**Background**

People who solder, glue or mend small things at a bench need both hands for the tools, so something else must hold the work. We want helping hands with a magnifier: a small bench stand with two spring clips and a lens. Buyers are hobbyists, students and jewellers. It sells through tool shops and by post.

**Goals**

- Hold up to 50 g of work, in one clip or between both, in any pose the user sets.
- Reach at least 220 mm from clip nose to clip nose, stretched out.
- Take work up to 8 mm thick, with no more than 20 N from the thumb.
- Show a field at least 50 mm wide, upright and enlarged at least twice.
- Let each clip and the lens be set separately, with fingers only.
- Stay upright, in any pose, with 50 g held 60 mm from the middle of the base.

**Constraints**

- 100,000 a year.
- The base must stand on a 55 mm square, beside a soldering mat.
- No more than 400 g complete, for postage.
- Works cost of €3.00 packed.
- Indoor use, with flux, sweaty hands and brief touches from an iron at 400 °C near the work.
- Metric threads, so that users can replace a lost fastener.
- The maker is a small-metalware works. It can pay for tooling that lasts the run. Assembly is by hand with small presses, and there is no time to fit or adjust pieces one by one.

**Design reasoning**

**What has to stay put**

The work weighs 0.5 N. With 220 mm between noses, each arm reaches 110 mm, so the middle of the stand sees at least 55 N mm from the work alone, and the lens adds its share. The joints must hold that by finger force, and a small base must not fall over. These two problems shape the rest.

For the arms I first consider soft wire that the user bends. A 3 mm copper wire yields at about 185 N mm (2.65 mm³ × 70 MPa), so it would carry the work. But it springs back after each setting and hardens with each bend. Ball joints held by friction do neither. Clamping every ball singly takes a screw and nut for each. If two balls share a pair of plates with one screw midway, four screws serve eight balls, and one outline of plate, made eight times with two sizes of seat, serves every joint. The cost target settles it.

**The twin-plate joint**

In the arms the balls are 5.4 mm, 16 mm apart. Each plate is 10 mm wide and 2 mm thick, with 3.2 mm holes coined to the ball's radius, so the seat's rim is 3.6 mm across. The plates stand 4.0 mm apart and never meet, so all the screw's pull goes through the balls.

A wing nut 22 mm across takes 0.3 N m with about 14 N on each wing. On M3 that pulls about 500 N (0.3 / (0.2 × 0.003)), or 250 N on each ball. The coined ring has 2.1 mm² of projected area, so it presses with about 120 MPa; a sharp hole edge would mark the ball. The seat's slope raises the 250 N to about 320 N square to the ball. With friction of 0.15, two seats at a mean radius of 1.7 mm then hold about 0.16 N m against swinging between the plates, and about 0.23 N m against leaning or spinning.

At the base that is too little. With the bar run to one end, lens and work both stretched out along it and the link lying level the same way, the lower ball carries about 220 N mm (work 83, lens 85, bar and arms 25, and 1.8 N × 16 mm for the link). So the balls of the stud, the sliders and the lens stem are 6.8 mm, and their plates have 5.1 mm holes with rims 5.5 mm across, the same 4.0 mm apart. These steeper seats raise the 250 N to about 400 N. At a mean radius of 2.6 mm they hold about 0.31 N m against swinging (2 × 0.15 × 400 N × 2.6 mm), and about 0.34 N m against leaning or spinning. The bar's own balls stay small, because the sliders must pass over them.

The same pull bends each plate over its 16 mm span. At the screw hole 6.8 mm of width is left, and the stress is about 450 MPa, or 520 MPa if the nut gets 0.35 N m. The strip I use for the jaws yields at 310 MPa and would stay bent, so the plates are C45, pierced, coined and blanked, then hardened and tempered. The handbook's 490 MPa for that state is too little, so the drawing must call for a harder temper.

Behind each ball is a 2.5 mm neck. It lets the joint lean about 9 degrees sideways before it meets a plate's edge, while the swing between the plates is wide. At 0.23 N m the neck carries about 150 MPa, and at 0.34 N m about 220 MPa.

**Bar, sliders and sockets**

The crossbar is 5.5 mm bright bar with a ball at each end, 106 mm between centres. Each arm adds 70.5 mm, so the noses reach 247 mm. About 80 mm between balls would meet the reach, but it would leave only some 45 mm of travel for the two sliders; 106 mm gives 72 mm. I want that travel because shifting the bar is how the user balances the stand.

The sliders have 5.7 mm cross bores. The bar's balls are smaller, so the sliders go on over them and the bar stays in one piece. A thumbscrew locks sliding and turning together. The support and the lens use the same slider. Each clip stands in a socket with a 4.4 mm bore and turns all round when its thumbscrew is slack.

Bar, stud, sliders, sockets and lens stem are turned from free-cutting steel, with cross holes drilled in a jig. Walls of 2 mm or more give the M3 thumbscrews at least four threads. Clamp screws and thumbscrews are cold headed, their heads flattened to paddles, and their threads rolled.

**Clips that a thumb can open**

Plastic near the work would not survive the iron, so the jaws are 0.4 mm steel strip, blanked with their teeth and formed to channels. The fixed jaw's tail curls into a 4.2 mm barrel round a steel core, which keeps the thumbscrew from crushing it.

The spring is 1.0 mm wire, 5.8 mm mean diameter, 3.45 turns: 2.65 N mm per degree. Wound 25 degrees when shut, it gives 66 N mm, or 3.3 N at the nose, 20 mm from the pivot. The lever meets the tail after 28.7 degrees, with the nose open about 10 mm. The spring then gives 142 N mm, which is 15 N on the thumb pad, and the wire carries about 1450 MPa of its permitted 1560. Four degrees of extra wind would use that up, so the legs' angle needs a closer tolerance.

**Lens and rim**

A stock 60 mm biconvex lens of 150 mm focal length enlarges 2.7 times (1 + 250/150) with the eye right behind it, and less from further back. A 100 mm lens would give 3.5 times, but would weigh about 49 g against 38 g, at the end of an arm on a light stand. The brief asks for twice, so I keep the lighter one.

The rim is a 0.5 mm band. Its ends leave the glass as ramps and lap as two flat lugs. A headed M3 stud pulls the lugs and a saddle onto the stem as one solid stack, 0.1 mm clear of the glass, so tightening cannot load the lens. Its square neck keys the lugs. The band's edges are then rolled in by 10 degrees until they grip, which takes up the lens tolerance without fitting.

**Weight on a small square**

The base needs weight and a post. A steel plate filling the 55 mm square would be 6.7 mm thick for 160 g, and would still need a post fixed to it. Zinc is lighter for its size and dearer by weight. Grey iron, sand cast, gives both in one cheap piece of about 163 g. It is 47 × 48 mm, with two toes ahead of a bridge and a post 48 mm high. All faces draft from the flat underside, so it needs no core; the underside is ground, the stud hole drilled and the casting painted black. The ball stud's knurled shank presses in up to a shoulder. The toes reach 9 mm ahead of its ball, on the side where the work hangs.

**Putting it together**

Lens, wing nuts and the clips' tubular rivets are bought. Bright steel pieces are nickel plated; the spring is blackened.

1. Press the stud into the painted base.
2. Curl each barrel round its core, nest the jaws round the spring and its bush, and flare the rivet.
3. Put the stud through the rim's lugs, add lens and saddle, screw on the stem with thread locker, and roll the rim's edges in.
4. Slide both sliders onto the bar and fit their thumbscrews.
5. Join bar to base, lens to bar and sockets to bar, each with two plates, a screw and a wing nut. The sockets take the plates with the smaller end holes.
6. Insert the clips and tighten.

**Check against the brief**

- **Holding 50 g in any pose:** the base joint holds by the sum, to be tested. In the worst pose its lower ball carries about 220 N mm, against about 310. With work and lens level and square to the bar, the support's thumbscrew carries about 85 N mm. With 14 N on each edge of its 6.5 mm paddle it presses 150 N and holds about 125 (2 × 0.15 × 150 N × 2.75 mm). The clip's bite, at friction 0.15, holds about 1 N. Whether it stops work swivelling, with its weight to one side of the nose, is still to be worked out.
- **Reach:** met, 247 mm.
- **Work thickness and thumb force:** met, about 10 mm at the nose and 15 N at the stop. Work 8 mm thick goes only about 3 mm into the jaws.
- **View:** met only with the eye close. From 100 mm, with the work 75 mm behind the lens, it looks twice as large (250 / (100 + 75 − 100 × 75 / 150)) and the field is about 74 mm wide (59 × 125 / 100). From a normal sitting distance it enlarges less than twice. A stronger 60 mm lens is no cure, as at twice the size it shows 50 mm only from within 147 mm (59 × 125 / 50): does the buyer accept that, or a larger lens that takes the stand past 400 g?
- **Separate setting by fingers:** met, with four wing nuts and four thumbscrews.
- **Upright in any pose:** missed. With the bar set back over the post and the lens close in, it stands with 50 g at 60 mm, ahead or to either side: the work tips with 18 N mm (0.5 N × 36 mm), and the base alone holds with at least 38. With the bar forward and the lens straight out, the overhang is about 100 N mm against the base's 43 (1.6 N × 27 mm). Even a base using the full 55 mm and 400 g would give only about 75, so I keep the small one and, as it is, the user must balance the bar. At the far ends of the base joint's swing the stand tips even when empty. The base must therefore get a built-in screw clamp for the bench's edge, worked out for the worst pose; it costs weight and ties the stand to an edge.
- **Footprint:** met by the base alone, 47 × 48 mm. On the bench, the clamp must keep within the 55 mm square.
- **Mass:** met as drawn. The pieces add up to about 310 g; I allow 330 g. The clamp is not in the model or in that mass yet and, with the packing, must fit into the 70 g left.
- **Cost:** not costed, so €3.00 isn't shown. The 44 pieces, the clamp, their hand assembly and the packing must be priced before release. Repeated pieces, a stock lens and an iron base serve it; the clamp and the second size of seat add to it.
- **Flux, sweat and the iron:** only metal and glass are near the work; the finishes are to be tested.
- **Metric threads:** met, M3 throughout; the clamp's screw must be metric too.

One more weak spot is the fixed jaw. I estimate that a knock of about 12 N at the nose bends it, still to be tested. It needs thicker strip, at the price of a heavier clip; I must size that before the tools are made.

design.py (build123d, millimetres) builds the pieces and their assembly, and ends with product, the parts list, where each made piece names the folder of its shop programs. Its other words: bodies: what moves as one, the first standing still; joins: how the copies of a body hold; joints: a tree, each at 0 in the pose drawn; stops: copies that meet at the end of a range; springs: their two ends; order: each copy with the way it comes from, and how far; show: about six seconds of the product at work; set: formed after fitting; carries: the load of its use; yearly: how many are made in a year; spec: the ratings, loads, sizes and flows of such a product.

FILE: design.py
from math import atan2, cos, degrees, radians, sin, sqrt, tan

from build123d import *


# Base
BASE_W, BASE_L, BASE_H, BASE_DRAFT, BASE_EDGE, NOTCH_W = 47, 48, 9.5, 7, 1, 17.5
POST_H, POST_R, POST_TAPER, POST_EDGE, POST_BLEND = 48, 9.5, 5, 2, 3
POST_FRONT, POST_DRAFT, STUD_Z, STUD_REACH = -2, 2, 38, 14
POST_BACK, POST_BACK_DRAFT = 9, 4
STUD_HOLE, SHANK_D, SHANK_L = 4, 4.01, 7  # the shank's knurl raises crests to 4.3, which bite into the post

# Ball joints: each ball lies in two seats that are coined to its radius, and the plates never meet
BALL_D, NECK_D, NECK_L, NECK_R, EDGE = 5.4, 2.5, 6, 1, 0.4
PLATE_W, PLATE_T, SEAT_PITCH, PLATE_HOLE = 10, 2, 16, 3.2
SEAT_D = 3.6  # the rim of a seat, on the plate's inner face
PLATE_GAP = sqrt(BALL_D**2 - SEAT_D**2)
LINK_HALF = PLATE_GAP / 2 + PLATE_T
LARGE_BALL_D, LARGE_BLEND, LARGE_HOLE = 6.8, 0.4, 5.1  # at the base and the lens, with the same gap; the short blend keeps the neck's lean

# Paddle screws and wing nuts: ISO metric M3
SCREW_D, SCREW_PITCH, PADDLE_D, PADDLE_T, COLLAR_H = 3, 0.5, 6.5, 1.8, 0.8
CLAMP_L, CLAMP_COLLAR, THUMB_L = 13.5, 4.8, 4.8
NUT_SPAN, NUT_FOOT_D, NUT_TOP_D, NUT_BOSS_H = 22, 7.5, 5, 3.5
WING_T, WING_SHEET, WING_TIP_H, WING_TIP_R, WING_CREST = 3.4, 0.8, 8.5, 1.2, (6, 7.5)

# Crossbar, sliders and sockets
BAR_D, BAR_L = 5.5, 106  # between the centres of its balls
SLIDER_D, SLIDER_HEAD, SLIDER_BORE_AT, SLIDER_BORE = 10.5, 10, 19, 5.7
WAIST_D, FLARE_D, FLARE_R = 6.5, 8.5, 25
SOCKET_D, SOCKET_END, SOCKET_SCREW_AT = 8.5, 15.5, 12
SOCKET_BORE, SOCKET_DEPTH, DRILL_POINT = 4.4, 7, 140

# Magnifier
LENS_D, LENS_EDGE, LENS_BULGE = 60, 2.4, 2.957  # stock biconvex lens, f 150
RIM_W, RIM_T, STEM_D, STEM_END = 8, 0.5, 8, 15.5
SADDLE_L, SADDLE_W, SADDLE_T, SADDLE_LIP, SADDLE_R, SADDLE_CORNER = 20, 10, 0.5, 2.6, 1, 3
RIM_BORE, RIM_LAND, RIM_LIP, RUN_OUT = 60.2, 1.2, 0.6, 3.5  # seat of the 60 mm lens, +0 / -0.1; the band's edges are rolled in until they grip it
RAMP, KNEE_R, LUG_END, LAP_GAP = 26, 4, 3.4, 0.02  # the band's ends leave the glass as ramps and lap as two flat lugs
RIM_STUD_L, HEAD_D, HEAD_H, SQUARE, SQUARE_L, SQUARE_CORNERS = 6, 6, 0.9, 3, 1.3, 4  # ISO metric M3; its square neck keys both lugs
LUG_HOLE, SADDLE_HOLE, STEM_MOUTH, STEM_THREAD, STEM_HOLE = 3.1, 4.1, 3.6, 7, 8
RIM_R, HEAD_AT = (RIM_BORE + RIM_T) / 2, RIM_BORE / 2 + HEAD_H  # head, lugs and saddle are one solid stack on the stem, clear of the glass
LUGS_AT = [HEAD_AT + RIM_T / 2 + n * (RIM_T + LAP_GAP) for n in (0, 1)]
KNEES_X = [(RIM_R - at * cos(radians(RAMP))) / sin(radians(RAMP)) for at in LUGS_AT]
SADDLE_AT = LUGS_AT[1] + RIM_T / 2 + SADDLE_T
RAMPS = [Plane((0, 0, 0), (side * sin(radians(RAMP)), 0, -cos(radians(RAMP))), (-side * cos(radians(RAMP)), 0, -sin(radians(RAMP)))) for side in (1, -1)]  # z down each ramp

# Clips: x runs from the pivot to the nose, z from the back of each jaw toward its teeth
JAW_T, JAW_R, JAW_L, NOSE_R, PIVOT_Z, BITE = 0.4, 1.2, 20, 1.1, 3.9, 7
FIXED_W, MOVING_W, THROAT_W, NOSE_W = 6.6, 5.6, 4.6, 3.4
EAR_BACK, EAR_FRONT, EAR_R, WINDOW_END, THROAT_AT, WALL_H = -5.5, 5.5, 2.3, 8, 9.5, 2
CHEEK_BACK, CHEEK_FRONT, CHEEK_H, HEEL_H = -2.5, 4, 5.8, 2.8
TAIL_H, TAIL_ROOT_H = 2.2, 2.8  # the tail's walls, at the ear and at the barrel
TEETH, TOOTH_PITCH, TOOTH_H, TOOTH_PLAY = 5, 1.8, 0.9, 0.1  # the spring closes the teeth's play
BARREL_D, BARREL_R, BARREL_SEAM, BARREL_END, BARREL_L, TAIL_AT = 4.2, 2, 0.2, -26, 10.5, -10
CORE_D, CORE_L = BARREL_D - 2 * JAW_T + 0.03, 7  # tight in the barrel, so that the thumbscrew cannot crush it
PAD_D, PAD_AT, PAD_H, DISH_R, DISH_DEPTH = 6.5, -9.5, 2, 4, 0.35
RIVET_D, RIVET_WALL, RIVET_HEAD, RIVET_HOLE = 1.2, 0.2, 2, 1.3  # DIN 7340 tubular rivet
WIRE_D, COIL_R, COIL_TURNS, COIL_PITCH, LEG_L, PRELOAD = 1, 2.9, 3, 1.02, 5, 25
BUSH_D, BUSH_BORE, BUSH_L = 4.2, 1.4, 4.6  # the coil's arbor, a tenth under its bore when wound
LEG_ANGLE = BITE + degrees(atan2(PIVOT_Z - JAW_T - WIRE_D / 2 - COIL_R, LEG_L))
COIL_WRAP = 360 * COIL_TURNS + 180 - 2 * LEG_ANGLE
COIL_H = COIL_PITCH * COIL_WRAP / 360
LEG_ROOTS = [Rot(Z=side * (90 - LEG_ANGLE)) * Pos(COIL_R, 0, side * COIL_H / 2) * Rot(X=-90 * side) for side in (-1, 1)]  # z along each leg
OPEN = 28.7  # the lever meets the fixed jaw's tail

# Pose: a link is set by (spin, lean, swing) on its first ball and (swing, lean, spin) on its second
BASE_POSE, LENS_POSE = (-30, 8, -80, -20, -8, -3), (36, -8, -4, 38, -3, -23)
LEFT_POSE, RIGHT_POSE = (94, -8, 13, 60, -8, -4), (113, -4, -62, -22, 8, -30)
BAR_SHIFT, LENS_SLIDER_AT, LENS_SLIDER_TURN, CLIP_TURNS = -1.5, -27, -30, (-179, -165)
PADDLE_SIDES, CLAMP_TURNS, NUT_TURNS, THUMB_TURNS = (1, -1, -1, 1), (60, 60, 80, 0), (75, 110, 45, 165), (90, 90, 90, 170)

UP = (Align.CENTER, Align.CENTER, Align.MIN)
DOWN = (Align.CENTER, Align.CENTER, Align.MAX)


def base_casting():
    front, back = tan(radians(POST_DRAFT)), tan(radians(POST_BACK_DRAFT))
    foot, over = POST_R / cos(radians(POST_TAPER)) + (POST_H - POST_R) * tan(radians(POST_TAPER)), POST_H + 1
    with BuildPart() as post:
        with BuildSketch(Plane.XZ):
            with BuildLine():
                crown = CenterArc((0, POST_H - POST_R), POST_R, POST_TAPER, 180 - 2 * POST_TAPER)
                Polyline(crown @ 0, (foot, 0), (-foot, 0), crown @ 1)
            make_face()
        extrude(amount=BASE_L, both=True)
        with BuildSketch(Plane.YZ):
            Polygon((POST_FRONT, 0), (POST_BACK, 0), (POST_BACK - over * back, over), (POST_FRONT + over * front, over), align=None)
        extrude(amount=BASE_W, both=True, mode=Mode.INTERSECT)
        fillet([e for f in post.faces() if abs(f.normal_at().Y) > 0.9 for e in f.edges() if e.center().Z > 1], POST_EDGE)
    with BuildPart() as casting:
        with BuildSketch():
            Rectangle(BASE_W, BASE_L)
            with Locations((0, POST_FRONT + POST_EDGE)):
                Rectangle(NOTCH_W, BASE_L, align=(Align.CENTER, Align.MAX), mode=Mode.SUBTRACT)
        extrude(amount=BASE_H, taper=BASE_DRAFT)
        fillet(casting.edges().filter_by(lambda e: e.center().Z > 1), BASE_EDGE)
        add(post.part)
        fillet(casting.edges(Select.NEW).filter_by(lambda e: e.center().Z > 1), POST_BLEND)
    return casting.part


def make_base():
    with BuildPart() as base:
        add(base_casting())
        with Locations(STUD_SEAT):
            Cylinder(STUD_HOLE / 2, POST_H, mode=Mode.SUBTRACT)
    return base.part


def ball_end(shoulder_d, ball_d=BALL_D, blend=NECK_R):
    """Half outline (z, r) from the ball's pole over its neck to the rim of the shoulder."""
    neck, blend_r, root_r = NECK_D / 2, NECK_D / 2 + blend, NECK_D / 2 + NECK_R
    blend_z = sqrt((ball_d / 2 + blend) ** 2 - blend_r**2)
    with BuildLine() as line:
        ball = CenterArc((0, 0), ball_d / 2, 180, degrees(atan2(blend_r, blend_z)) - 180)
        RadiusArc(ball @ 1, (blend_z, neck), -blend)
        Line((blend_z, neck), (NECK_L - NECK_R, neck))
        RadiusArc((NECK_L - NECK_R, neck), (NECK_L, root_r), -NECK_R)
        Polyline((NECK_L, root_r), (NECK_L, shoulder_d / 2 - EDGE), (NECK_L + EDGE, shoulder_d / 2))
    return line.edges()


def flat_end(d, z):
    return (z - EDGE, d / 2), (z, d / 2 - EDGE), (z, 0)


def stud_outline():
    with BuildLine() as line:
        add(ball_end(BAR_D, LARGE_BALL_D, LARGE_BLEND))
        Polyline((NECK_L + EDGE, BAR_D / 2), (STUD_REACH, BAR_D / 2), (STUD_REACH, SHANK_D / 2), *flat_end(SHANK_D, STUD_REACH + SHANK_L))
    return line.edges()


def bar_outline():
    with BuildLine() as line:
        add(ball_end(BAR_D))
        mirror(about=Plane.YZ.offset(BAR_L / 2))
        Line((NECK_L + EDGE, BAR_D / 2), (BAR_L - NECK_L - EDGE, BAR_D / 2))
    return line.edges()


def slider_outline():
    head = SLIDER_BORE_AT - SLIDER_HEAD / 2
    with BuildLine() as line:
        add(ball_end(WAIST_D, LARGE_BALL_D, LARGE_BLEND))
        flare = RadiusArc((NECK_L + EDGE, WAIST_D / 2), (head - (SLIDER_D - FLARE_D) / 2, FLARE_D / 2), -FLARE_R)
        Polyline(flare @ 1, (head, SLIDER_D / 2), *flat_end(SLIDER_D, head + SLIDER_HEAD))
    return line.edges()


def cup_outline(d, end, *ball):
    with BuildLine() as line:
        add(ball_end(d, *ball))
        Polyline((NECK_L + EDGE, d / 2), *flat_end(d, end))
    return line.edges()


def turned(outline):
    """Closes a half outline (z, r) along its axis and revolves it about Z."""
    with BuildPart() as part:
        with BuildSketch(Plane.ZX):
            with BuildLine():
                add(outline)
                Line(*Wire(outline).vertices().group_by(Axis.Y)[0])
            make_face()
        revolve(axis=Axis.Z)
    return part.part


def drilled(d, depth):
    """A blind hole down from z = 0, with the drill's point."""
    with BuildPart() as hole:
        Cylinder(d / 2, depth, align=DOWN)
        with Locations((0, 0, -depth)):
            Cone(0, d / 2, d / 2 / tan(radians(DRILL_POINT / 2)), align=DOWN)
    return hole.part


def make_ball_stud():
    return turned(stud_outline())


def make_crossbar():
    return turned(bar_outline())


def make_slider():
    with BuildPart() as slider:
        add(turned(slider_outline()))
        with Locations((0, 0, SLIDER_BORE_AT)):
            Cylinder(SLIDER_BORE / 2, 2 * SLIDER_D, rotation=(0, 90, 0), mode=Mode.SUBTRACT)
            Cylinder(SCREW_D / 2, SLIDER_D, rotation=(90, 0, 0), align=UP, mode=Mode.SUBTRACT)
    return slider.part


def make_socket():
    with BuildPart() as socket:
        add(turned(cup_outline(SOCKET_D, SOCKET_END)))
        with Locations((0, 0, SOCKET_END)):
            add(drilled(SOCKET_BORE, SOCKET_DEPTH), mode=Mode.SUBTRACT)
        with Locations((0, 0, SOCKET_SCREW_AT)):
            Cylinder(SCREW_D / 2, SOCKET_D, rotation=(90, 0, 0), align=UP, mode=Mode.SUBTRACT)
    return socket.part


def make_lens_stem():
    with BuildPart() as stem:
        add(turned(cup_outline(STEM_D, STEM_END, LARGE_BALL_D, LARGE_BLEND)))
        with Locations((0, 0, STEM_END)):
            add(drilled(SCREW_D - SCREW_PITCH, STEM_HOLE), mode=Mode.SUBTRACT)
            CounterSinkHole(SCREW_D / 2, STEM_MOUTH / 2, STEM_THREAD, 90)
    return stem.part


def make_link_plate():
    with BuildPart() as plate:
        with BuildSketch():
            SlotCenterToCenter(SEAT_PITCH, PLATE_W)
        extrude(amount=PLATE_T)
        fillet(plate.edges().filter_by(Plane.XY), EDGE)
        with GridLocations(SEAT_PITCH / 2, 0, 3, 1):
            Hole(PLATE_HOLE / 2)
        with Locations((0, 0, -PLATE_GAP / 2)), GridLocations(SEAT_PITCH, 0, 2, 1):
            Sphere(BALL_D / 2, mode=Mode.SUBTRACT)
    return plate.part


def make_large_plate():
    """The link plate with wider seats, for the large balls."""
    with BuildPart() as plate:
        add(make_link_plate())
        with GridLocations(SEAT_PITCH, 0, 2, 1):
            Hole(LARGE_HOLE / 2)
        with Locations((0, 0, -PLATE_GAP / 2)), GridLocations(SEAT_PITCH, 0, 2, 1):
            Sphere(LARGE_BALL_D / 2, mode=Mode.SUBTRACT)
    return plate.part


def paddle_centre(collar_d):
    return COLLAR_H + sqrt(PADDLE_D**2 - collar_d**2) / 2


def paddle_screw(length, collar_d):
    """The thread points down from z = 0; above the collar a round head is pressed flat."""
    with BuildPart() as screw:
        with Locations((0, 0, paddle_centre(collar_d))):
            Cylinder(PADDLE_D / 2, PADDLE_T, rotation=(90, 0, 0))
        fillet(screw.edges().filter_by(GeomType.CIRCLE), EDGE)
        split(bisect_by=Plane.XY.offset(COLLAR_H))
        Cylinder(collar_d / 2, COLLAR_H, align=UP)
        Cylinder(SCREW_D / 2, length, align=DOWN)
        chamfer(screw.edges().sort_by(Axis.Z)[0], EDGE)
    return screw.part


def make_clamp_screw():
    return paddle_screw(CLAMP_L, CLAMP_COLLAR)


def make_thumbscrew():
    return paddle_screw(THUMB_L, SCREW_D)


def make_wing_nut():
    """A pressed nut: a drawn boss between two wings that are folded to a U."""
    tip, root = (NUT_SPAN / 2, WING_TIP_H), (NUT_TOP_D / 2 - EDGE, NUT_BOSS_H - EDGE)
    with BuildPart() as nut:
        with BuildSketch(Plane.XZ) as wing:
            with BuildLine():
                Polyline(root, (root[0], 0), (NUT_FOOT_D / 2, 0))
                fold = RadiusArc((NUT_FOOT_D / 2, 0), tip, -NUT_SPAN)
                ThreePointArc(tip, WING_CREST, root)
            make_face()
            fillet(wing.vertices().sort_by(Axis.X)[-1], WING_TIP_R)
        extrude(amount=WING_T / 2, both=True)
        with BuildSketch(Plane.XZ):
            with Locations(fold.arc_center):
                Circle(NUT_SPAN - WING_SHEET)
        extrude(amount=WING_T / 2 - WING_SHEET, both=True, mode=Mode.SUBTRACT)
        mirror(about=Plane.YZ)
        Cylinder(NUT_FOOT_D / 2 + EDGE, WING_SHEET, align=UP)
        Cone(NUT_FOOT_D / 2, NUT_TOP_D / 2, NUT_BOSS_H, align=UP)
        Cylinder(SCREW_D / 2, NUT_SPAN, mode=Mode.SUBTRACT)
    return nut.part


def make_lens():
    with BuildPart() as lens:
        with BuildSketch(Plane.XZ):
            with BuildLine():
                top = TangentArc((0, LENS_EDGE + LENS_BULGE), (LENS_D / 2, LENS_EDGE), tangent=(1, 0))
                bottom = TangentArc((0, -LENS_BULGE), (LENS_D / 2, 0), tangent=(1, 0))
                Line(top @ 0, bottom @ 0)
                Line(top @ 1, bottom @ 1)
            make_face()
        revolve(axis=Axis.Z)
    return lens.part


def band_section(lip):
    """Across the band, x outward: a land round the glass, and edges that lean in by lip."""
    r = RIM_BORE / 2
    inside = [(r - lip, -RIM_W / 2), (r, -RIM_LAND / 2), (r, RIM_LAND / 2), (r - lip, RIM_W / 2)]
    return Face(Wire.make_polygon([*inside, *[(x + RIM_T, y) for x, y in inside[::-1]]]))


def rim(lip):
    """A band round Y. Its rolled edges run out on the ramps, and its lugs lap under the lens."""
    with BuildPart() as band:
        revolve(RAMPS[1] * band_section(lip), Axis.Y, 360 - 2 * RAMP)
        for side, ramp, knee_x, at in zip((1, -1), RAMPS, KNEES_X, LUGS_AT):
            plain = ramp.offset(RUN_OUT)
            loft([ramp * band_section(lip), plain * band_section(0)], ruled=True)
            with BuildLine() as lug:
                FilletPolyline(plain.from_local_coords((RIM_R, 0)), (side * knee_x, 0, -at), (-side * LUG_END, 0, -at), radius=KNEE_R + RIM_T / 2)
            sweep(plain * band_section(0), lug.line)
        Box(LUG_HOLE, LUG_HOLE, LENS_D, align=DOWN, mode=Mode.SUBTRACT)
    return band.part


def make_rim():
    return rim(RIM_LIP)


def make_rim_stud():
    with BuildPart() as stud:
        Cylinder(SQUARE_CORNERS / 2, SQUARE_L, align=DOWN)
        Box(SQUARE, SQUARE, SQUARE_L, align=DOWN, mode=Mode.INTERSECT)
        Cylinder(HEAD_D / 2, HEAD_H, align=UP)
        Cylinder(SCREW_D / 2, RIM_STUD_L, align=DOWN)
        chamfer(stud.edges().sort_by(Axis.Z)[0], EDGE)
    return stud.part


def saddle_form(inset):
    """What the saddle's outside (inset 0) or its inside encloses: a flat for the stem, and a wing under each ramp."""
    with BuildPart() as form:
        with BuildSketch(Plane.XZ) as side:
            with Locations((0, -LUGS_AT[1])):
                Trapezoid(2 * (KNEES_X[1] + SADDLE_L), SADDLE_L * tan(radians(RAMP)), RAMP, rotation=180, align=(Align.CENTER, Align.MAX))
            fillet(side.vertices().group_by(Axis.Y)[0], KNEE_R + RIM_T / 2)
            offset(amount=RIM_T / 2 + SADDLE_T - inset, kind=Kind.INTERSECTION)
        extrude(amount=SADDLE_W / 2 - inset, both=True)
        fillet([e for e in form.edges().filter_by(Plane.XZ) if e.center().Z < -RIM_R / 2 - SADDLE_L / 2], SADDLE_R - inset)
    return form.part


def make_saddle():
    with BuildPart() as saddle:
        add(saddle_form(0))
        add(saddle_form(SADDLE_T), mode=Mode.SUBTRACT)
        Cylinder(SADDLE_AT - SADDLE_LIP, 2 * SADDLE_W, rotation=(90, 0, 0), mode=Mode.SUBTRACT)
        with BuildSketch():
            RectangleRounded(SADDLE_L, SADDLE_W + 1, SADDLE_CORNER)
            Circle(SADDLE_HOLE / 2, mode=Mode.SUBTRACT)
        extrude(amount=-LENS_D, mode=Mode.INTERSECT)
    return saddle.part


def jaw_form(rows, inset):
    """What a jaw's outside (inset 0) or its inside encloses: rows of (x, width, corner radius), then the taper to the nose."""
    with BuildPart() as form:
        for x, width, r in rows + [(THROAT_AT, THROAT_W, JAW_R), (JAW_L - inset, NOSE_W, JAW_R)]:
            with BuildSketch(Plane.YZ.offset(x)):
                with Locations((0, 2 * PIVOT_Z)):
                    RectangleRounded(width - 2 * inset, 4 * PIVOT_Z - 2 * inset, r - inset)
        loft(ruled=True)
        fillet(form.faces().sort_by(Axis.X)[-1].edges(), NOSE_R - inset)
    return form.part


def fixed_form(inset):
    return jaw_form([(BARREL_END - 1, BARREL_D, BARREL_R), (TAIL_AT, BARREL_D, BARREL_R), (EAR_BACK - 1, FIXED_W, JAW_R), (EAR_FRONT, FIXED_W, JAW_R)], inset)


def moving_form(inset):
    with BuildPart() as form:
        with Locations((PAD_AT, 0, inset)):
            Cylinder(PAD_D / 2 - inset, 3 * PIVOT_Z, align=UP)
        fillet(form.edges().sort_by(Axis.Z)[0], JAW_R - inset)
        add(jaw_form([(PAD_AT, MOVING_W, JAW_R), (EAR_FRONT, MOVING_W, JAW_R)], inset))
        with Locations((PAD_AT, 0, DISH_DEPTH - DISH_R)):
            Sphere(DISH_R + inset, mode=Mode.SUBTRACT)
    return form.part


def bite(phase):
    """A jaw's edge from its ear round its nose: the window, then teeth about the line on which the jaws close."""
    closing = Pos(0, PIVOT_Z - TOOTH_PLAY / 2) * Rot(Z=-BITE)
    teeth = [(THROAT_AT + n * TOOTH_PITCH / 2, phase * TOOTH_H / 2 * (-1) ** n * (0 < n < 2 * TEETH)) for n in range(2 * TEETH + 1)]
    return [(EAR_FRONT, WALL_H), (WINDOW_END, WALL_H), *[(closing * Pos(p)).position for p in teeth + [(JAW_L + 1, 0)]], (JAW_L + 1, -1)]


def open_fixed_jaw(barrel_h):
    """The jaw as it leaves the forming die, with the barrel's sides standing barrel_h high."""
    root = BARREL_END + BARREL_L
    with BuildPart() as jaw:
        add(fixed_form(0))
        add(fixed_form(JAW_T), mode=Mode.SUBTRACT)
        with BuildSketch(Plane.XZ):
            with BuildLine():
                Polyline(*bite(1), (BARREL_END, -1), (BARREL_END, barrel_h), (root, barrel_h), (root, TAIL_ROOT_H), (EAR_BACK, TAIL_H))
                ThreePointArc((EAR_BACK, TAIL_H), (0, PIVOT_Z + EAR_R), (EAR_FRONT, WALL_H))
            make_face()
            with Locations((0, PIVOT_Z)):
                Circle(RIVET_HOLE / 2, mode=Mode.SUBTRACT)
        extrude(amount=FIXED_W, both=True, mode=Mode.INTERSECT)
    return jaw.part

def make_fixed_jaw():
    with BuildPart() as jaw:
        add(open_fixed_jaw(WALL_H))
        with BuildSketch(Plane.YZ.offset(BARREL_END)):
            with Locations((0, BARREL_D / 2)):
                RectangleRounded(BARREL_D, BARREL_D, BARREL_R)
                RectangleRounded(BARREL_D - 2 * JAW_T, BARREL_D - 2 * JAW_T, BARREL_R - JAW_T, mode=Mode.SUBTRACT)
                Rectangle(BARREL_SEAM, BARREL_D, align=(Align.CENTER, Align.MIN), mode=Mode.SUBTRACT)
        extrude(amount=BARREL_L)
    return jaw.part


def make_barrel_core():
    with BuildPart() as core:
        Cylinder(CORE_D / 2, CORE_L, align=UP)
        chamfer(core.edges().filter_by(GeomType.CIRCLE), EDGE / 2)
    return core.part


def make_moving_jaw():
    tail = PAD_AT - PAD_D
    with BuildPart() as jaw:
        add(moving_form(0))
        add(moving_form(JAW_T), mode=Mode.SUBTRACT)
        with BuildSketch(Plane.XZ) as side:
            Polygon((tail, PAD_H), (tail, -1), *bite(-1)[::-1], (CHEEK_FRONT, CHEEK_H), (CHEEK_BACK, CHEEK_H), (EAR_BACK - 1, HEEL_H), (EAR_BACK - 1, PAD_H), align=None)
            fillet(side.vertices().group_by(Axis.Y)[-1], EAR_R)
            with Locations((0, PIVOT_Z)):
                Circle(RIVET_HOLE / 2, mode=Mode.SUBTRACT)
        extrude(amount=PAD_D, both=True, mode=Mode.INTERSECT)
    return jaw.part

def make_clip_rivet():
    """As set, with both ends flared."""
    with BuildPart() as rivet:
        Cylinder(RIVET_HEAD / 2, FIXED_W + 2 * RIVET_WALL)
        fillet(rivet.edges().filter_by(GeomType.CIRCLE), RIVET_WALL / 2)
        Cylinder(RIVET_HEAD, FIXED_W, mode=Mode.SUBTRACT)
        Cylinder(RIVET_D / 2, FIXED_W)
        Cylinder(RIVET_D / 2 - RIVET_WALL, 2 * FIXED_W, mode=Mode.SUBTRACT)
    return rivet.part


def make_spring_bush():
    with BuildPart() as bush:
        Cylinder(BUSH_D / 2, BUSH_L)
        chamfer(bush.edges().filter_by(GeomType.CIRCLE), EDGE / 2)
        Hole(BUSH_BORE / 2)
    return bush.part


def make_clip_spring():
    """The coil lies about Z; both legs trail toward -X, one on the floor of each jaw."""
    coil = Rot(Z=LEG_ANGLE - 90) * Helix(COIL_PITCH, COIL_H, COIL_R, center=(0, 0, -COIL_H / 2))
    legs = [TangentArc(coil @ end, (root * Pos(Z=LEG_L)).position, tangent=(coil % end) * (2 * end - 1)) for end, root in enumerate(LEG_ROOTS)]
    with BuildPart() as spring:
        with BuildSketch(Plane(legs[0] @ 1, z_dir=legs[0] % 1)):
            Circle(WIRE_D / 2)
        sweep(path=Wire([legs[0], coil, legs[1]]))
    return spring.part


def link(neck, pose):
    """From a ball with z along its neck: the link (z toward its second ball, x along its screw) and that second ball."""
    plates = neck * Rot(Z=pose[0]) * Rot(Y=pose[1]) * Rot(X=pose[2])
    return plates, plates * Pos(Z=SEAT_PITCH) * Rot(X=pose[3]) * Rot(Y=pose[4]) * Rot(Z=pose[5])


def spot(place, x=0, y=0, z=0):
    return list((place * Pos(x, y, z)).position)


def way(place, x=0, y=0, z=0):
    return list((place * Pos(x, y, z)).position - place.position)


STUD_SEAT = Pos(Y=POST_FRONT) * Rot(X=-POST_DRAFT) * Pos(Z=STUD_Z) * Rot(X=90)
STUD_BALL = STUD_SEAT * Pos(Z=STUD_REACH)
BASE_LINK, SUPPORT = link(STUD_BALL, BASE_POSE)
BAR = SUPPORT * Pos(BAR_SHIFT, 0, SLIDER_BORE_AT)
LENS_BALL = BAR * Pos(X=LENS_SLIDER_AT) * Rot(X=LENS_SLIDER_TURN) * Pos(Z=SLIDER_BORE_AT)
LENS_LINK, STEM = link(LENS_BALL, LENS_POSE)
LENS = STEM * Pos(Z=STEM_END + SADDLE_AT)
LEFT_LINK, LEFT_SOCKET = link(BAR * Pos(X=-BAR_L / 2) * Rot(Y=-90), LEFT_POSE)
RIGHT_LINK, RIGHT_SOCKET = link(BAR * Pos(X=BAR_L / 2) * Rot(Y=90), RIGHT_POSE)
LINKS, SLIDERS, SOCKETS = [BASE_LINK, LENS_LINK, LEFT_LINK, RIGHT_LINK], [SUPPORT, LENS_BALL * Rot(Y=180)], [LEFT_SOCKET, RIGHT_SOCKET]
CLAMPS = [at * Pos(Z=SEAT_PITCH / 2) * Rot(Y=90 * side) for at, side in zip(LINKS, PADDLE_SIDES)]  # between the plates, z toward the paddle
THUMBS = [at * Pos(Z=z) * Rot(X=90) * Pos(Z=d / 2) for places, z, d in ((SLIDERS, SLIDER_BORE_AT, BAR_D), (SOCKETS, SOCKET_SCREW_AT, BARREL_D)) for at in places]  # at the tip
CLIPS = [at * Rot(Z=turn) * Location(Plane((0, -BARREL_D / 2, SOCKET_END - SOCKET_DEPTH - BARREL_END), (0, 0, 1), (0, 1, 0))) for at, turn in zip(SOCKETS, CLIP_TURNS)]
PIVOTS = [at * Pos(Z=PIVOT_Z) * Rot(Y=BITE) * Rot(X=90) for at in CLIPS]

if __name__ == "__main__":
    plate, large, nut, clamp, thumb, slider, socket = make_link_plate(), make_large_plate(), make_wing_nut(), make_clamp_screw(), make_thumbscrew(), make_slider(), make_socket()
    fixed, core, moving, rivet, bush, spring = make_fixed_jaw(), make_barrel_core(), make_moving_jaw(), make_clip_rivet(), make_spring_bush(), make_clip_spring()
    assembly = Compound(children=[
        Location() * make_base(),  # Base-1
        STUD_BALL * Rot(X=180) * make_ball_stud(),  # Ball stud-1
        *[at * Rot(X=flip) * Pos(Z=PLATE_GAP / 2) * large for at in CLAMPS[:2] for flip in (0, 180)],  # Large plate
        *[at * Rot(X=flip) * Pos(Z=PLATE_GAP / 2) * plate for at in CLAMPS[2:] for flip in (0, 180)],  # Link plate
        *[at * Pos(Z=LINK_HALF) * Rot(Z=turn) * clamp for at, turn in zip(CLAMPS, CLAMP_TURNS)],  # Clamp screw
        *[at * Rot(X=180) * Pos(Z=LINK_HALF) * Rot(Z=turn) * nut for at, turn in zip(CLAMPS, NUT_TURNS)],  # Wing nut
        BAR * Pos(X=-BAR_L / 2) * Rot(Y=90) * make_crossbar(),  # Crossbar-1
        *[at * slider for at in SLIDERS],  # Slider
        *[at * socket for at in SOCKETS],  # Socket
        *[at * Pos(Z=THUMB_L) * Rot(Z=turn) * thumb for at, turn in zip(THUMBS, THUMB_TURNS)],  # Thumbscrew
        *[at * fixed for at in CLIPS],  # Fixed jaw
        *[at * Pos(BARREL_END, 0, BARREL_D / 2) * Rot(Y=90) * core for at in CLIPS],  # Barrel core
        *[at * Pos(Z=PIVOT_Z) * Rot(Y=2 * BITE) * Rot(X=180) * Pos(Z=-PIVOT_Z) * moving for at in CLIPS],  # Moving jaw
        *[at * rivet for at in PIVOTS],  # Clip rivet
        *[at * bush for at in PIVOTS],  # Spring bush
        *[at * spring for at in PIVOTS],  # Clip spring
        STEM * make_lens_stem(),  # Lens stem-1
        LENS * make_saddle(),  # Saddle-1
        LENS * Pos(Z=-HEAD_AT) * make_rim_stud(),  # Rim stud-1
        LENS * make_rim(),  # Rim-1
        LENS * Rot(X=90) * Pos(Z=-LENS_EDGE / 2) * make_lens(),  # Lens-1
    ])

TURNING, HEADING = "free-cutting steel 11SMnPb30", "cold-heading steel C10C"
STRIP = "steel DC01"  # ordered temper rolled, DC01+C390, yield 310 MPa
SPRING = "spring steel"  # EN 10270-1 DH, 2230 MPa; it may be bent to 1560
PLATE = "steel C45"  # hardened and tempered: a tight wing nut bends it with 520 MPa
LINK_NAMES, THUMB_SEATS, SIDES = ["base", "lens", "left", "right"], ["support", "lens slider", "left socket", "right socket"], [(1, "left"), (2, "right")]
PLATES = [f"{size} plate-{n}" for size in ("Large", "Link") for n in range(1, 5)]  # two for each link
LOCKS = [f"{name} nut" for name in LINK_NAMES] + [f"{name} screw" for name in THUMB_SEATS]
THUMB_DEPTHS = 2 * [(SLIDER_D - BAR_D) / 2] + 2 * [(SOCKET_D - BARREL_D) / 2]  # four to five threads: the screw breaks before they strip
SLACK = 90  # a quarter turn frees a joint

# From the pose to where something meets a piece or the bench. Swung far out, the arms tip the stand; for work the bar is set back over the post.
# Each ball spins all round on its neck, swings 100 degrees each way between its plates and leans 9;
# tilt, lean and turn are three cuts through that room
RANGES = {
    "stand": ([-20, 2], [-3, 31], [-39, 76]),
    "support": ([-79, 9], [-18, 1], [-83, 100]),
    "bar": ([-41.6, 18.1], [-118, 125]),
    "lens slider": ([-15.8, 18.1], [-118, 151]),
    "lens arm": ([-18, 1], [-6, 57], [-100, 97]),
    "lens": ([-11, 20], [-16, 8], [-180, 180]),
    "left arm": ([-43, 4], [-2, 19], [-120, 93]),
    "left wrist": ([-17, 1], [-126, 23], [-160, 40]),
    "right arm": ([-15, 6], [-36, 15], [-48, 105]),
    "right wrist": ([-3, 36], [-20, 2], [-78, 122]),
}


def made(folder, material, **more):
    return {"folder": folder, "material": material, "finish": "nickel", **more}


def thread(male, start, end):
    return [{"male": male, "d": SCREW_D, "pitch": SCREW_PITCH, "from": start, "to": end}]


def joint(name, kind, on, moves, place, axis, **more):
    return {"name": name, "type": kind, "on": on, "moves": moves, "at": spot(place), "axis": axis, **more}


def ball(name, on, moves, place, axis, copy, n):
    """A ball of that copy in link n."""
    return joint(name, "ball", on, moves, place, axis, range=dict(zip(("tilt", "lean", "turn"), RANGES[name])),
                 holds_by=[copy, PLATES[2 * n - 1]], after={f"{LINK_NAMES[n - 1]} nut": SLACK})


def on_bar(name, on, moves, n):
    return joint(name, "turn-slide", on, moves, BAR, way(BAR, x=1), range=dict(zip(("slide", "turn"), RANGES[name])),
                 holds_by=[f"Thumbscrew-{n}", "Crossbar-1"], after={f"{THUMB_SEATS[n - 1]} screw": SLACK})


def screw(name, on, place, out, thread_l):
    return joint(name, "screw", on, name, place, way(place, z=out), pitch=SCREW_PITCH, range=[0, 360 * thread_l / SCREW_PITCH], comes_out=True)


def put(name, place, travel=20, **side):
    return {"put": [name], "from": way(place, **side), "travel": travel}


def link_steps(n):
    sides = {PLATES[2 * n - 2]: 1, PLATES[2 * n - 1]: -1, f"Clamp screw-{n}": 1, f"Wing nut-{n}": -1}
    return [put(name, CLAMPS[n - 1], z=side) for name, side in sides.items()]


def hand_steps(n):
    jaw, socket = CLIPS[n - 1], SOCKETS[n - 1]
    clip = [{"put": [f"Fixed jaw-{n}"]}, put(f"Barrel core-{n}", jaw, z=1),
            {"group": f"spring {n}", "steps": [{"put": [f"Clip spring-{n}"]}, put(f"Spring bush-{n}", jaw, y=1)]}, put(f"@spring {n}", jaw, z=1),
            put(f"Moving jaw-{n}", jaw, z=1), put(f"Clip rivet-{n}", jaw, y=1)]
    return [put(f"Socket-{n}", socket, z=1), *link_steps(n + 2), {"group": f"clip {n}", "steps": clip},
            put(f"@clip {n}", socket, z=1), put(f"Thumbscrew-{n + 2}", THUMBS[n + 1], z=1)]


product = {
    "name": "Helping hands with magnifier",
    "yearly": 100000,
    "pieces": {
        "Base": made("base", "cast iron", finish="black paint"),
        "Ball stud": made("ball_stud", TURNING),
        "Crossbar": made("crossbar", TURNING),
        "Slider": made("slider", TURNING, threads=thread(False, [0, -SLIDER_D / 2, SLIDER_BORE_AT], [0, -SLIDER_BORE / 2, SLIDER_BORE_AT])),
        "Socket": made("socket", TURNING, threads=thread(False, [0, -SOCKET_D / 2, SOCKET_SCREW_AT], [0, -SOCKET_BORE / 2, SOCKET_SCREW_AT])),
        "Lens stem": made("lens_stem", TURNING, threads=thread(False, [0, 0, STEM_END], [0, 0, STEM_END - STEM_THREAD])),
        "Clamp screw": made("clamp_screw", HEADING, threads=thread(True, [0, 0, -SCREW_PITCH], [0, 0, -CLAMP_L])),
        "Thumbscrew": made("thumbscrew", HEADING, threads=thread(True, [0, 0, -SCREW_PITCH], [0, 0, -THUMB_L])),
        "Rim stud": made("rim_stud", HEADING, threads=thread(True, [0, 0, -SQUARE_L - SCREW_PITCH], [0, 0, -RIM_STUD_L])),
        "Large plate": made("large_plate", PLATE),
        "Link plate": made("link_plate", PLATE),
        "Rim": made("rim", STRIP, set=True),
        "Saddle": made("saddle", STRIP),
        "Fixed jaw": made("fixed_jaw", STRIP, set=True),
        "Barrel core": made("barrel_core", HEADING),
        "Moving jaw": made("moving_jaw", STRIP),
        "Spring bush": made("spring_bush", HEADING),
        "Clip spring": made("clip_spring", SPRING, finish="blackened steel", flexible=True),
        "Clip rivet": {"bought": "tubular rivet 1.2 x 0.2 x 7.5, DIN 7340, steel", "material": "mild steel", "finish": "nickel", "grams": 0.04, "set": True},
        "Wing nut": {"bought": "pressed wing nut M3, steel", "material": "mild steel", "finish": "nickel", "grams": 1.8, "threads": thread(False, [0, 0, 0], [0, 0, NUT_BOSS_H])},
        "Lens": {"bought": "singlet lens 60 mm, biconvex, f 150 mm, glass", "material": "glass", "finish": "clear glass", "grams": 38},
    },
    "bodies": {
        "frame": ["Base-1", "Ball stud-1"], "support": ["Slider-1"], "bar": ["Crossbar-1"], "lens slider": ["Slider-2"],
        "magnifier": ["Lens stem-1", "Saddle-1", "Rim stud-1", "Rim-1", "Lens-1"],
        **{f"{name} link": PLATES[2 * n - 2:2 * n] for n, name in enumerate(LINK_NAMES, 1)},
        **{f"{name} paddle": [f"Clamp screw-{n}"] for n, name in enumerate(LINK_NAMES, 1)},
        **{f"{name} nut": [f"Wing nut-{n}"] for n, name in enumerate(LINK_NAMES, 1)},
        **{f"{name} screw": [f"Thumbscrew-{n}"] for n, name in enumerate(THUMB_SEATS, 1)},
        **{f"{side} socket": [f"Socket-{n}"] for n, side in SIDES},
        **{f"{side} clip": [f"Fixed jaw-{n}", f"Barrel core-{n}", f"Clip rivet-{n}", f"Spring bush-{n}", f"Clip spring-{n}"] for n, side in SIDES},
        **{f"{side} jaw": [f"Moving jaw-{n}"] for n, side in SIDES},
    },
    "joins": [["Ball stud-1", "Base-1", "press"], ["Rim-1", "Lens-1", "crimp"],
              ["Rim stud-1", "Lens stem-1", "glue"],  # thread locker, tightened to 0.7 N m: the ball turns first
              *[[f"Fixed jaw-{n}", f"Barrel core-{n}", "crimp"] for n, _ in SIDES],
              *[[f"Clip rivet-{n}", f"Fixed jaw-{n}", "stake"] for n, _ in SIDES]],
    "joints": [
        ball("stand", "frame", "base link", STUD_BALL, way(STUD_BALL, z=1), "Ball stud-1", 1),
        ball("support", "base link", "support", SUPPORT, way(BASE_LINK, x=1), "Slider-1", 1),
        on_bar("bar", "support", "bar", 1),
        on_bar("lens slider", "bar", "lens slider", 2),
        ball("lens arm", "lens slider", "lens link", LENS_BALL, way(LENS_LINK, x=1), "Slider-2", 2),
        ball("lens", "lens link", "magnifier", STEM, way(STEM, z=1), "Lens stem-1", 2),
        *[each for (n, side), plates, socket, pivot in zip(SIDES, LINKS[2:], SOCKETS, PIVOTS) for each in (
            ball(f"{side} arm", "bar", f"{side} link", plates, way(plates, x=1), "Crossbar-1", n + 2),
            ball(f"{side} wrist", f"{side} link", f"{side} socket", socket, way(plates, x=1), f"Socket-{n}", n + 2),
            joint(f"{side} clip", "hinge", f"{side} socket", f"{side} clip", socket, way(socket, z=1),
                  holds_by=[f"Thumbscrew-{n + 2}", f"Fixed jaw-{n}"], after={f"{side} socket screw": SLACK}),
            joint(f"{side} jaw", "hinge", f"{side} clip", f"{side} jaw", pivot, way(pivot, z=1), range=[0, OPEN]))],
        *[joint(f"{name} paddle", "hinge", f"{name} link", f"{name} paddle", at, way(at, z=1), holds_by=[f"Clamp screw-{n}", PLATES[2 * n - 2]])
          for n, (name, at) in enumerate(zip(LINK_NAMES, CLAMPS), 1)],
        *[screw(f"{name} nut", f"{name} paddle", at, -1, CLAMP_L - 2 * LINK_HALF) for name, at in zip(LINK_NAMES, CLAMPS)],
        *[screw(f"{name} screw", name, at, 1, depth) for name, at, depth in zip(THUMB_SEATS, THUMBS, THUMB_DEPTHS)],
    ],
    "stops": [*[{"joint": f"{side} jaw", "at": at, "between": [f"Moving jaw-{n}", f"Fixed jaw-{n}"]} for n, side in SIDES for at in (0, OPEN)],
              *[{"joint": f"{name}.slide", "at": at, "between": [f"Slider-{n}", other]}
                for n, name, others in ((1, "bar", ("Link plate-4", "Slider-2")), (2, "lens slider", ("Link plate-1", "Slider-1")))
                for at, other in zip(RANGES[name][0], others)]],
    "springs": [{"copy": f"Clip spring-{n}", "from": [f"{side} clip", spot(at * LEG_ROOTS[0], z=LEG_L)], "to": [f"{side} jaw", spot(at * LEG_ROOTS[1], z=LEG_L)]}
                for (n, side), at in zip(SIDES, PIVOTS)],
    "order": [
        {"put": ["Base-1"]},
        put("Ball stud-1", STUD_SEAT, z=1),
        {"group": "bar", "steps": [{"put": ["Crossbar-1"]}, put("Slider-1", BAR, BAR_L, x=1), put("Slider-2", BAR, BAR_L, x=-1),
                                   put("Thumbscrew-1", THUMBS[0], z=1), put("Thumbscrew-2", THUMBS[1], z=1)]},
        put("@bar", SUPPORT, z=1),
        *link_steps(1),
        {"group": "magnifier", "steps": [{"put": ["Rim-1"]}, put("Rim stud-1", LENS, z=1), put("Lens-1", LENS, y=1),
                                         put("Saddle-1", LENS, z=-1), put("Lens stem-1", LENS, z=-1)]},
        put("@magnifier", STEM, z=1),
        *link_steps(2), *hand_steps(1), *hand_steps(2),
    ],
    "show": [
        {"move": dict.fromkeys(LOCKS, SLACK), "seconds": 0.7},
        {"move": {"stand.turn": 39, "support.turn": -42, "bar.turn": 119, "lens slider.turn": -46, "lens arm.turn": 39, "lens.turn": 40}, "seconds": 1.5},
        {"move": {"left arm.turn": 85, "left wrist.turn": -13, "right arm.turn": 16, "right wrist.turn": -63,
                  "lens slider.slide": -12, "left clip": 90, "right clip": 90}, "seconds": 1.5},
        {"move": dict.fromkeys(LOCKS, 0), "seconds": 0.7},
        {"move": {"left jaw": OPEN, "right jaw": OPEN}, "seconds": 0.9},
        {"move": {"left jaw": 0, "right jaw": 0}, "seconds": 0.7},
    ],
    "carries": [{"on": ["Fixed jaw-1", "Fixed jaw-2"], "newtons": 0.5}],
    "spec": {"grams": 330},
}
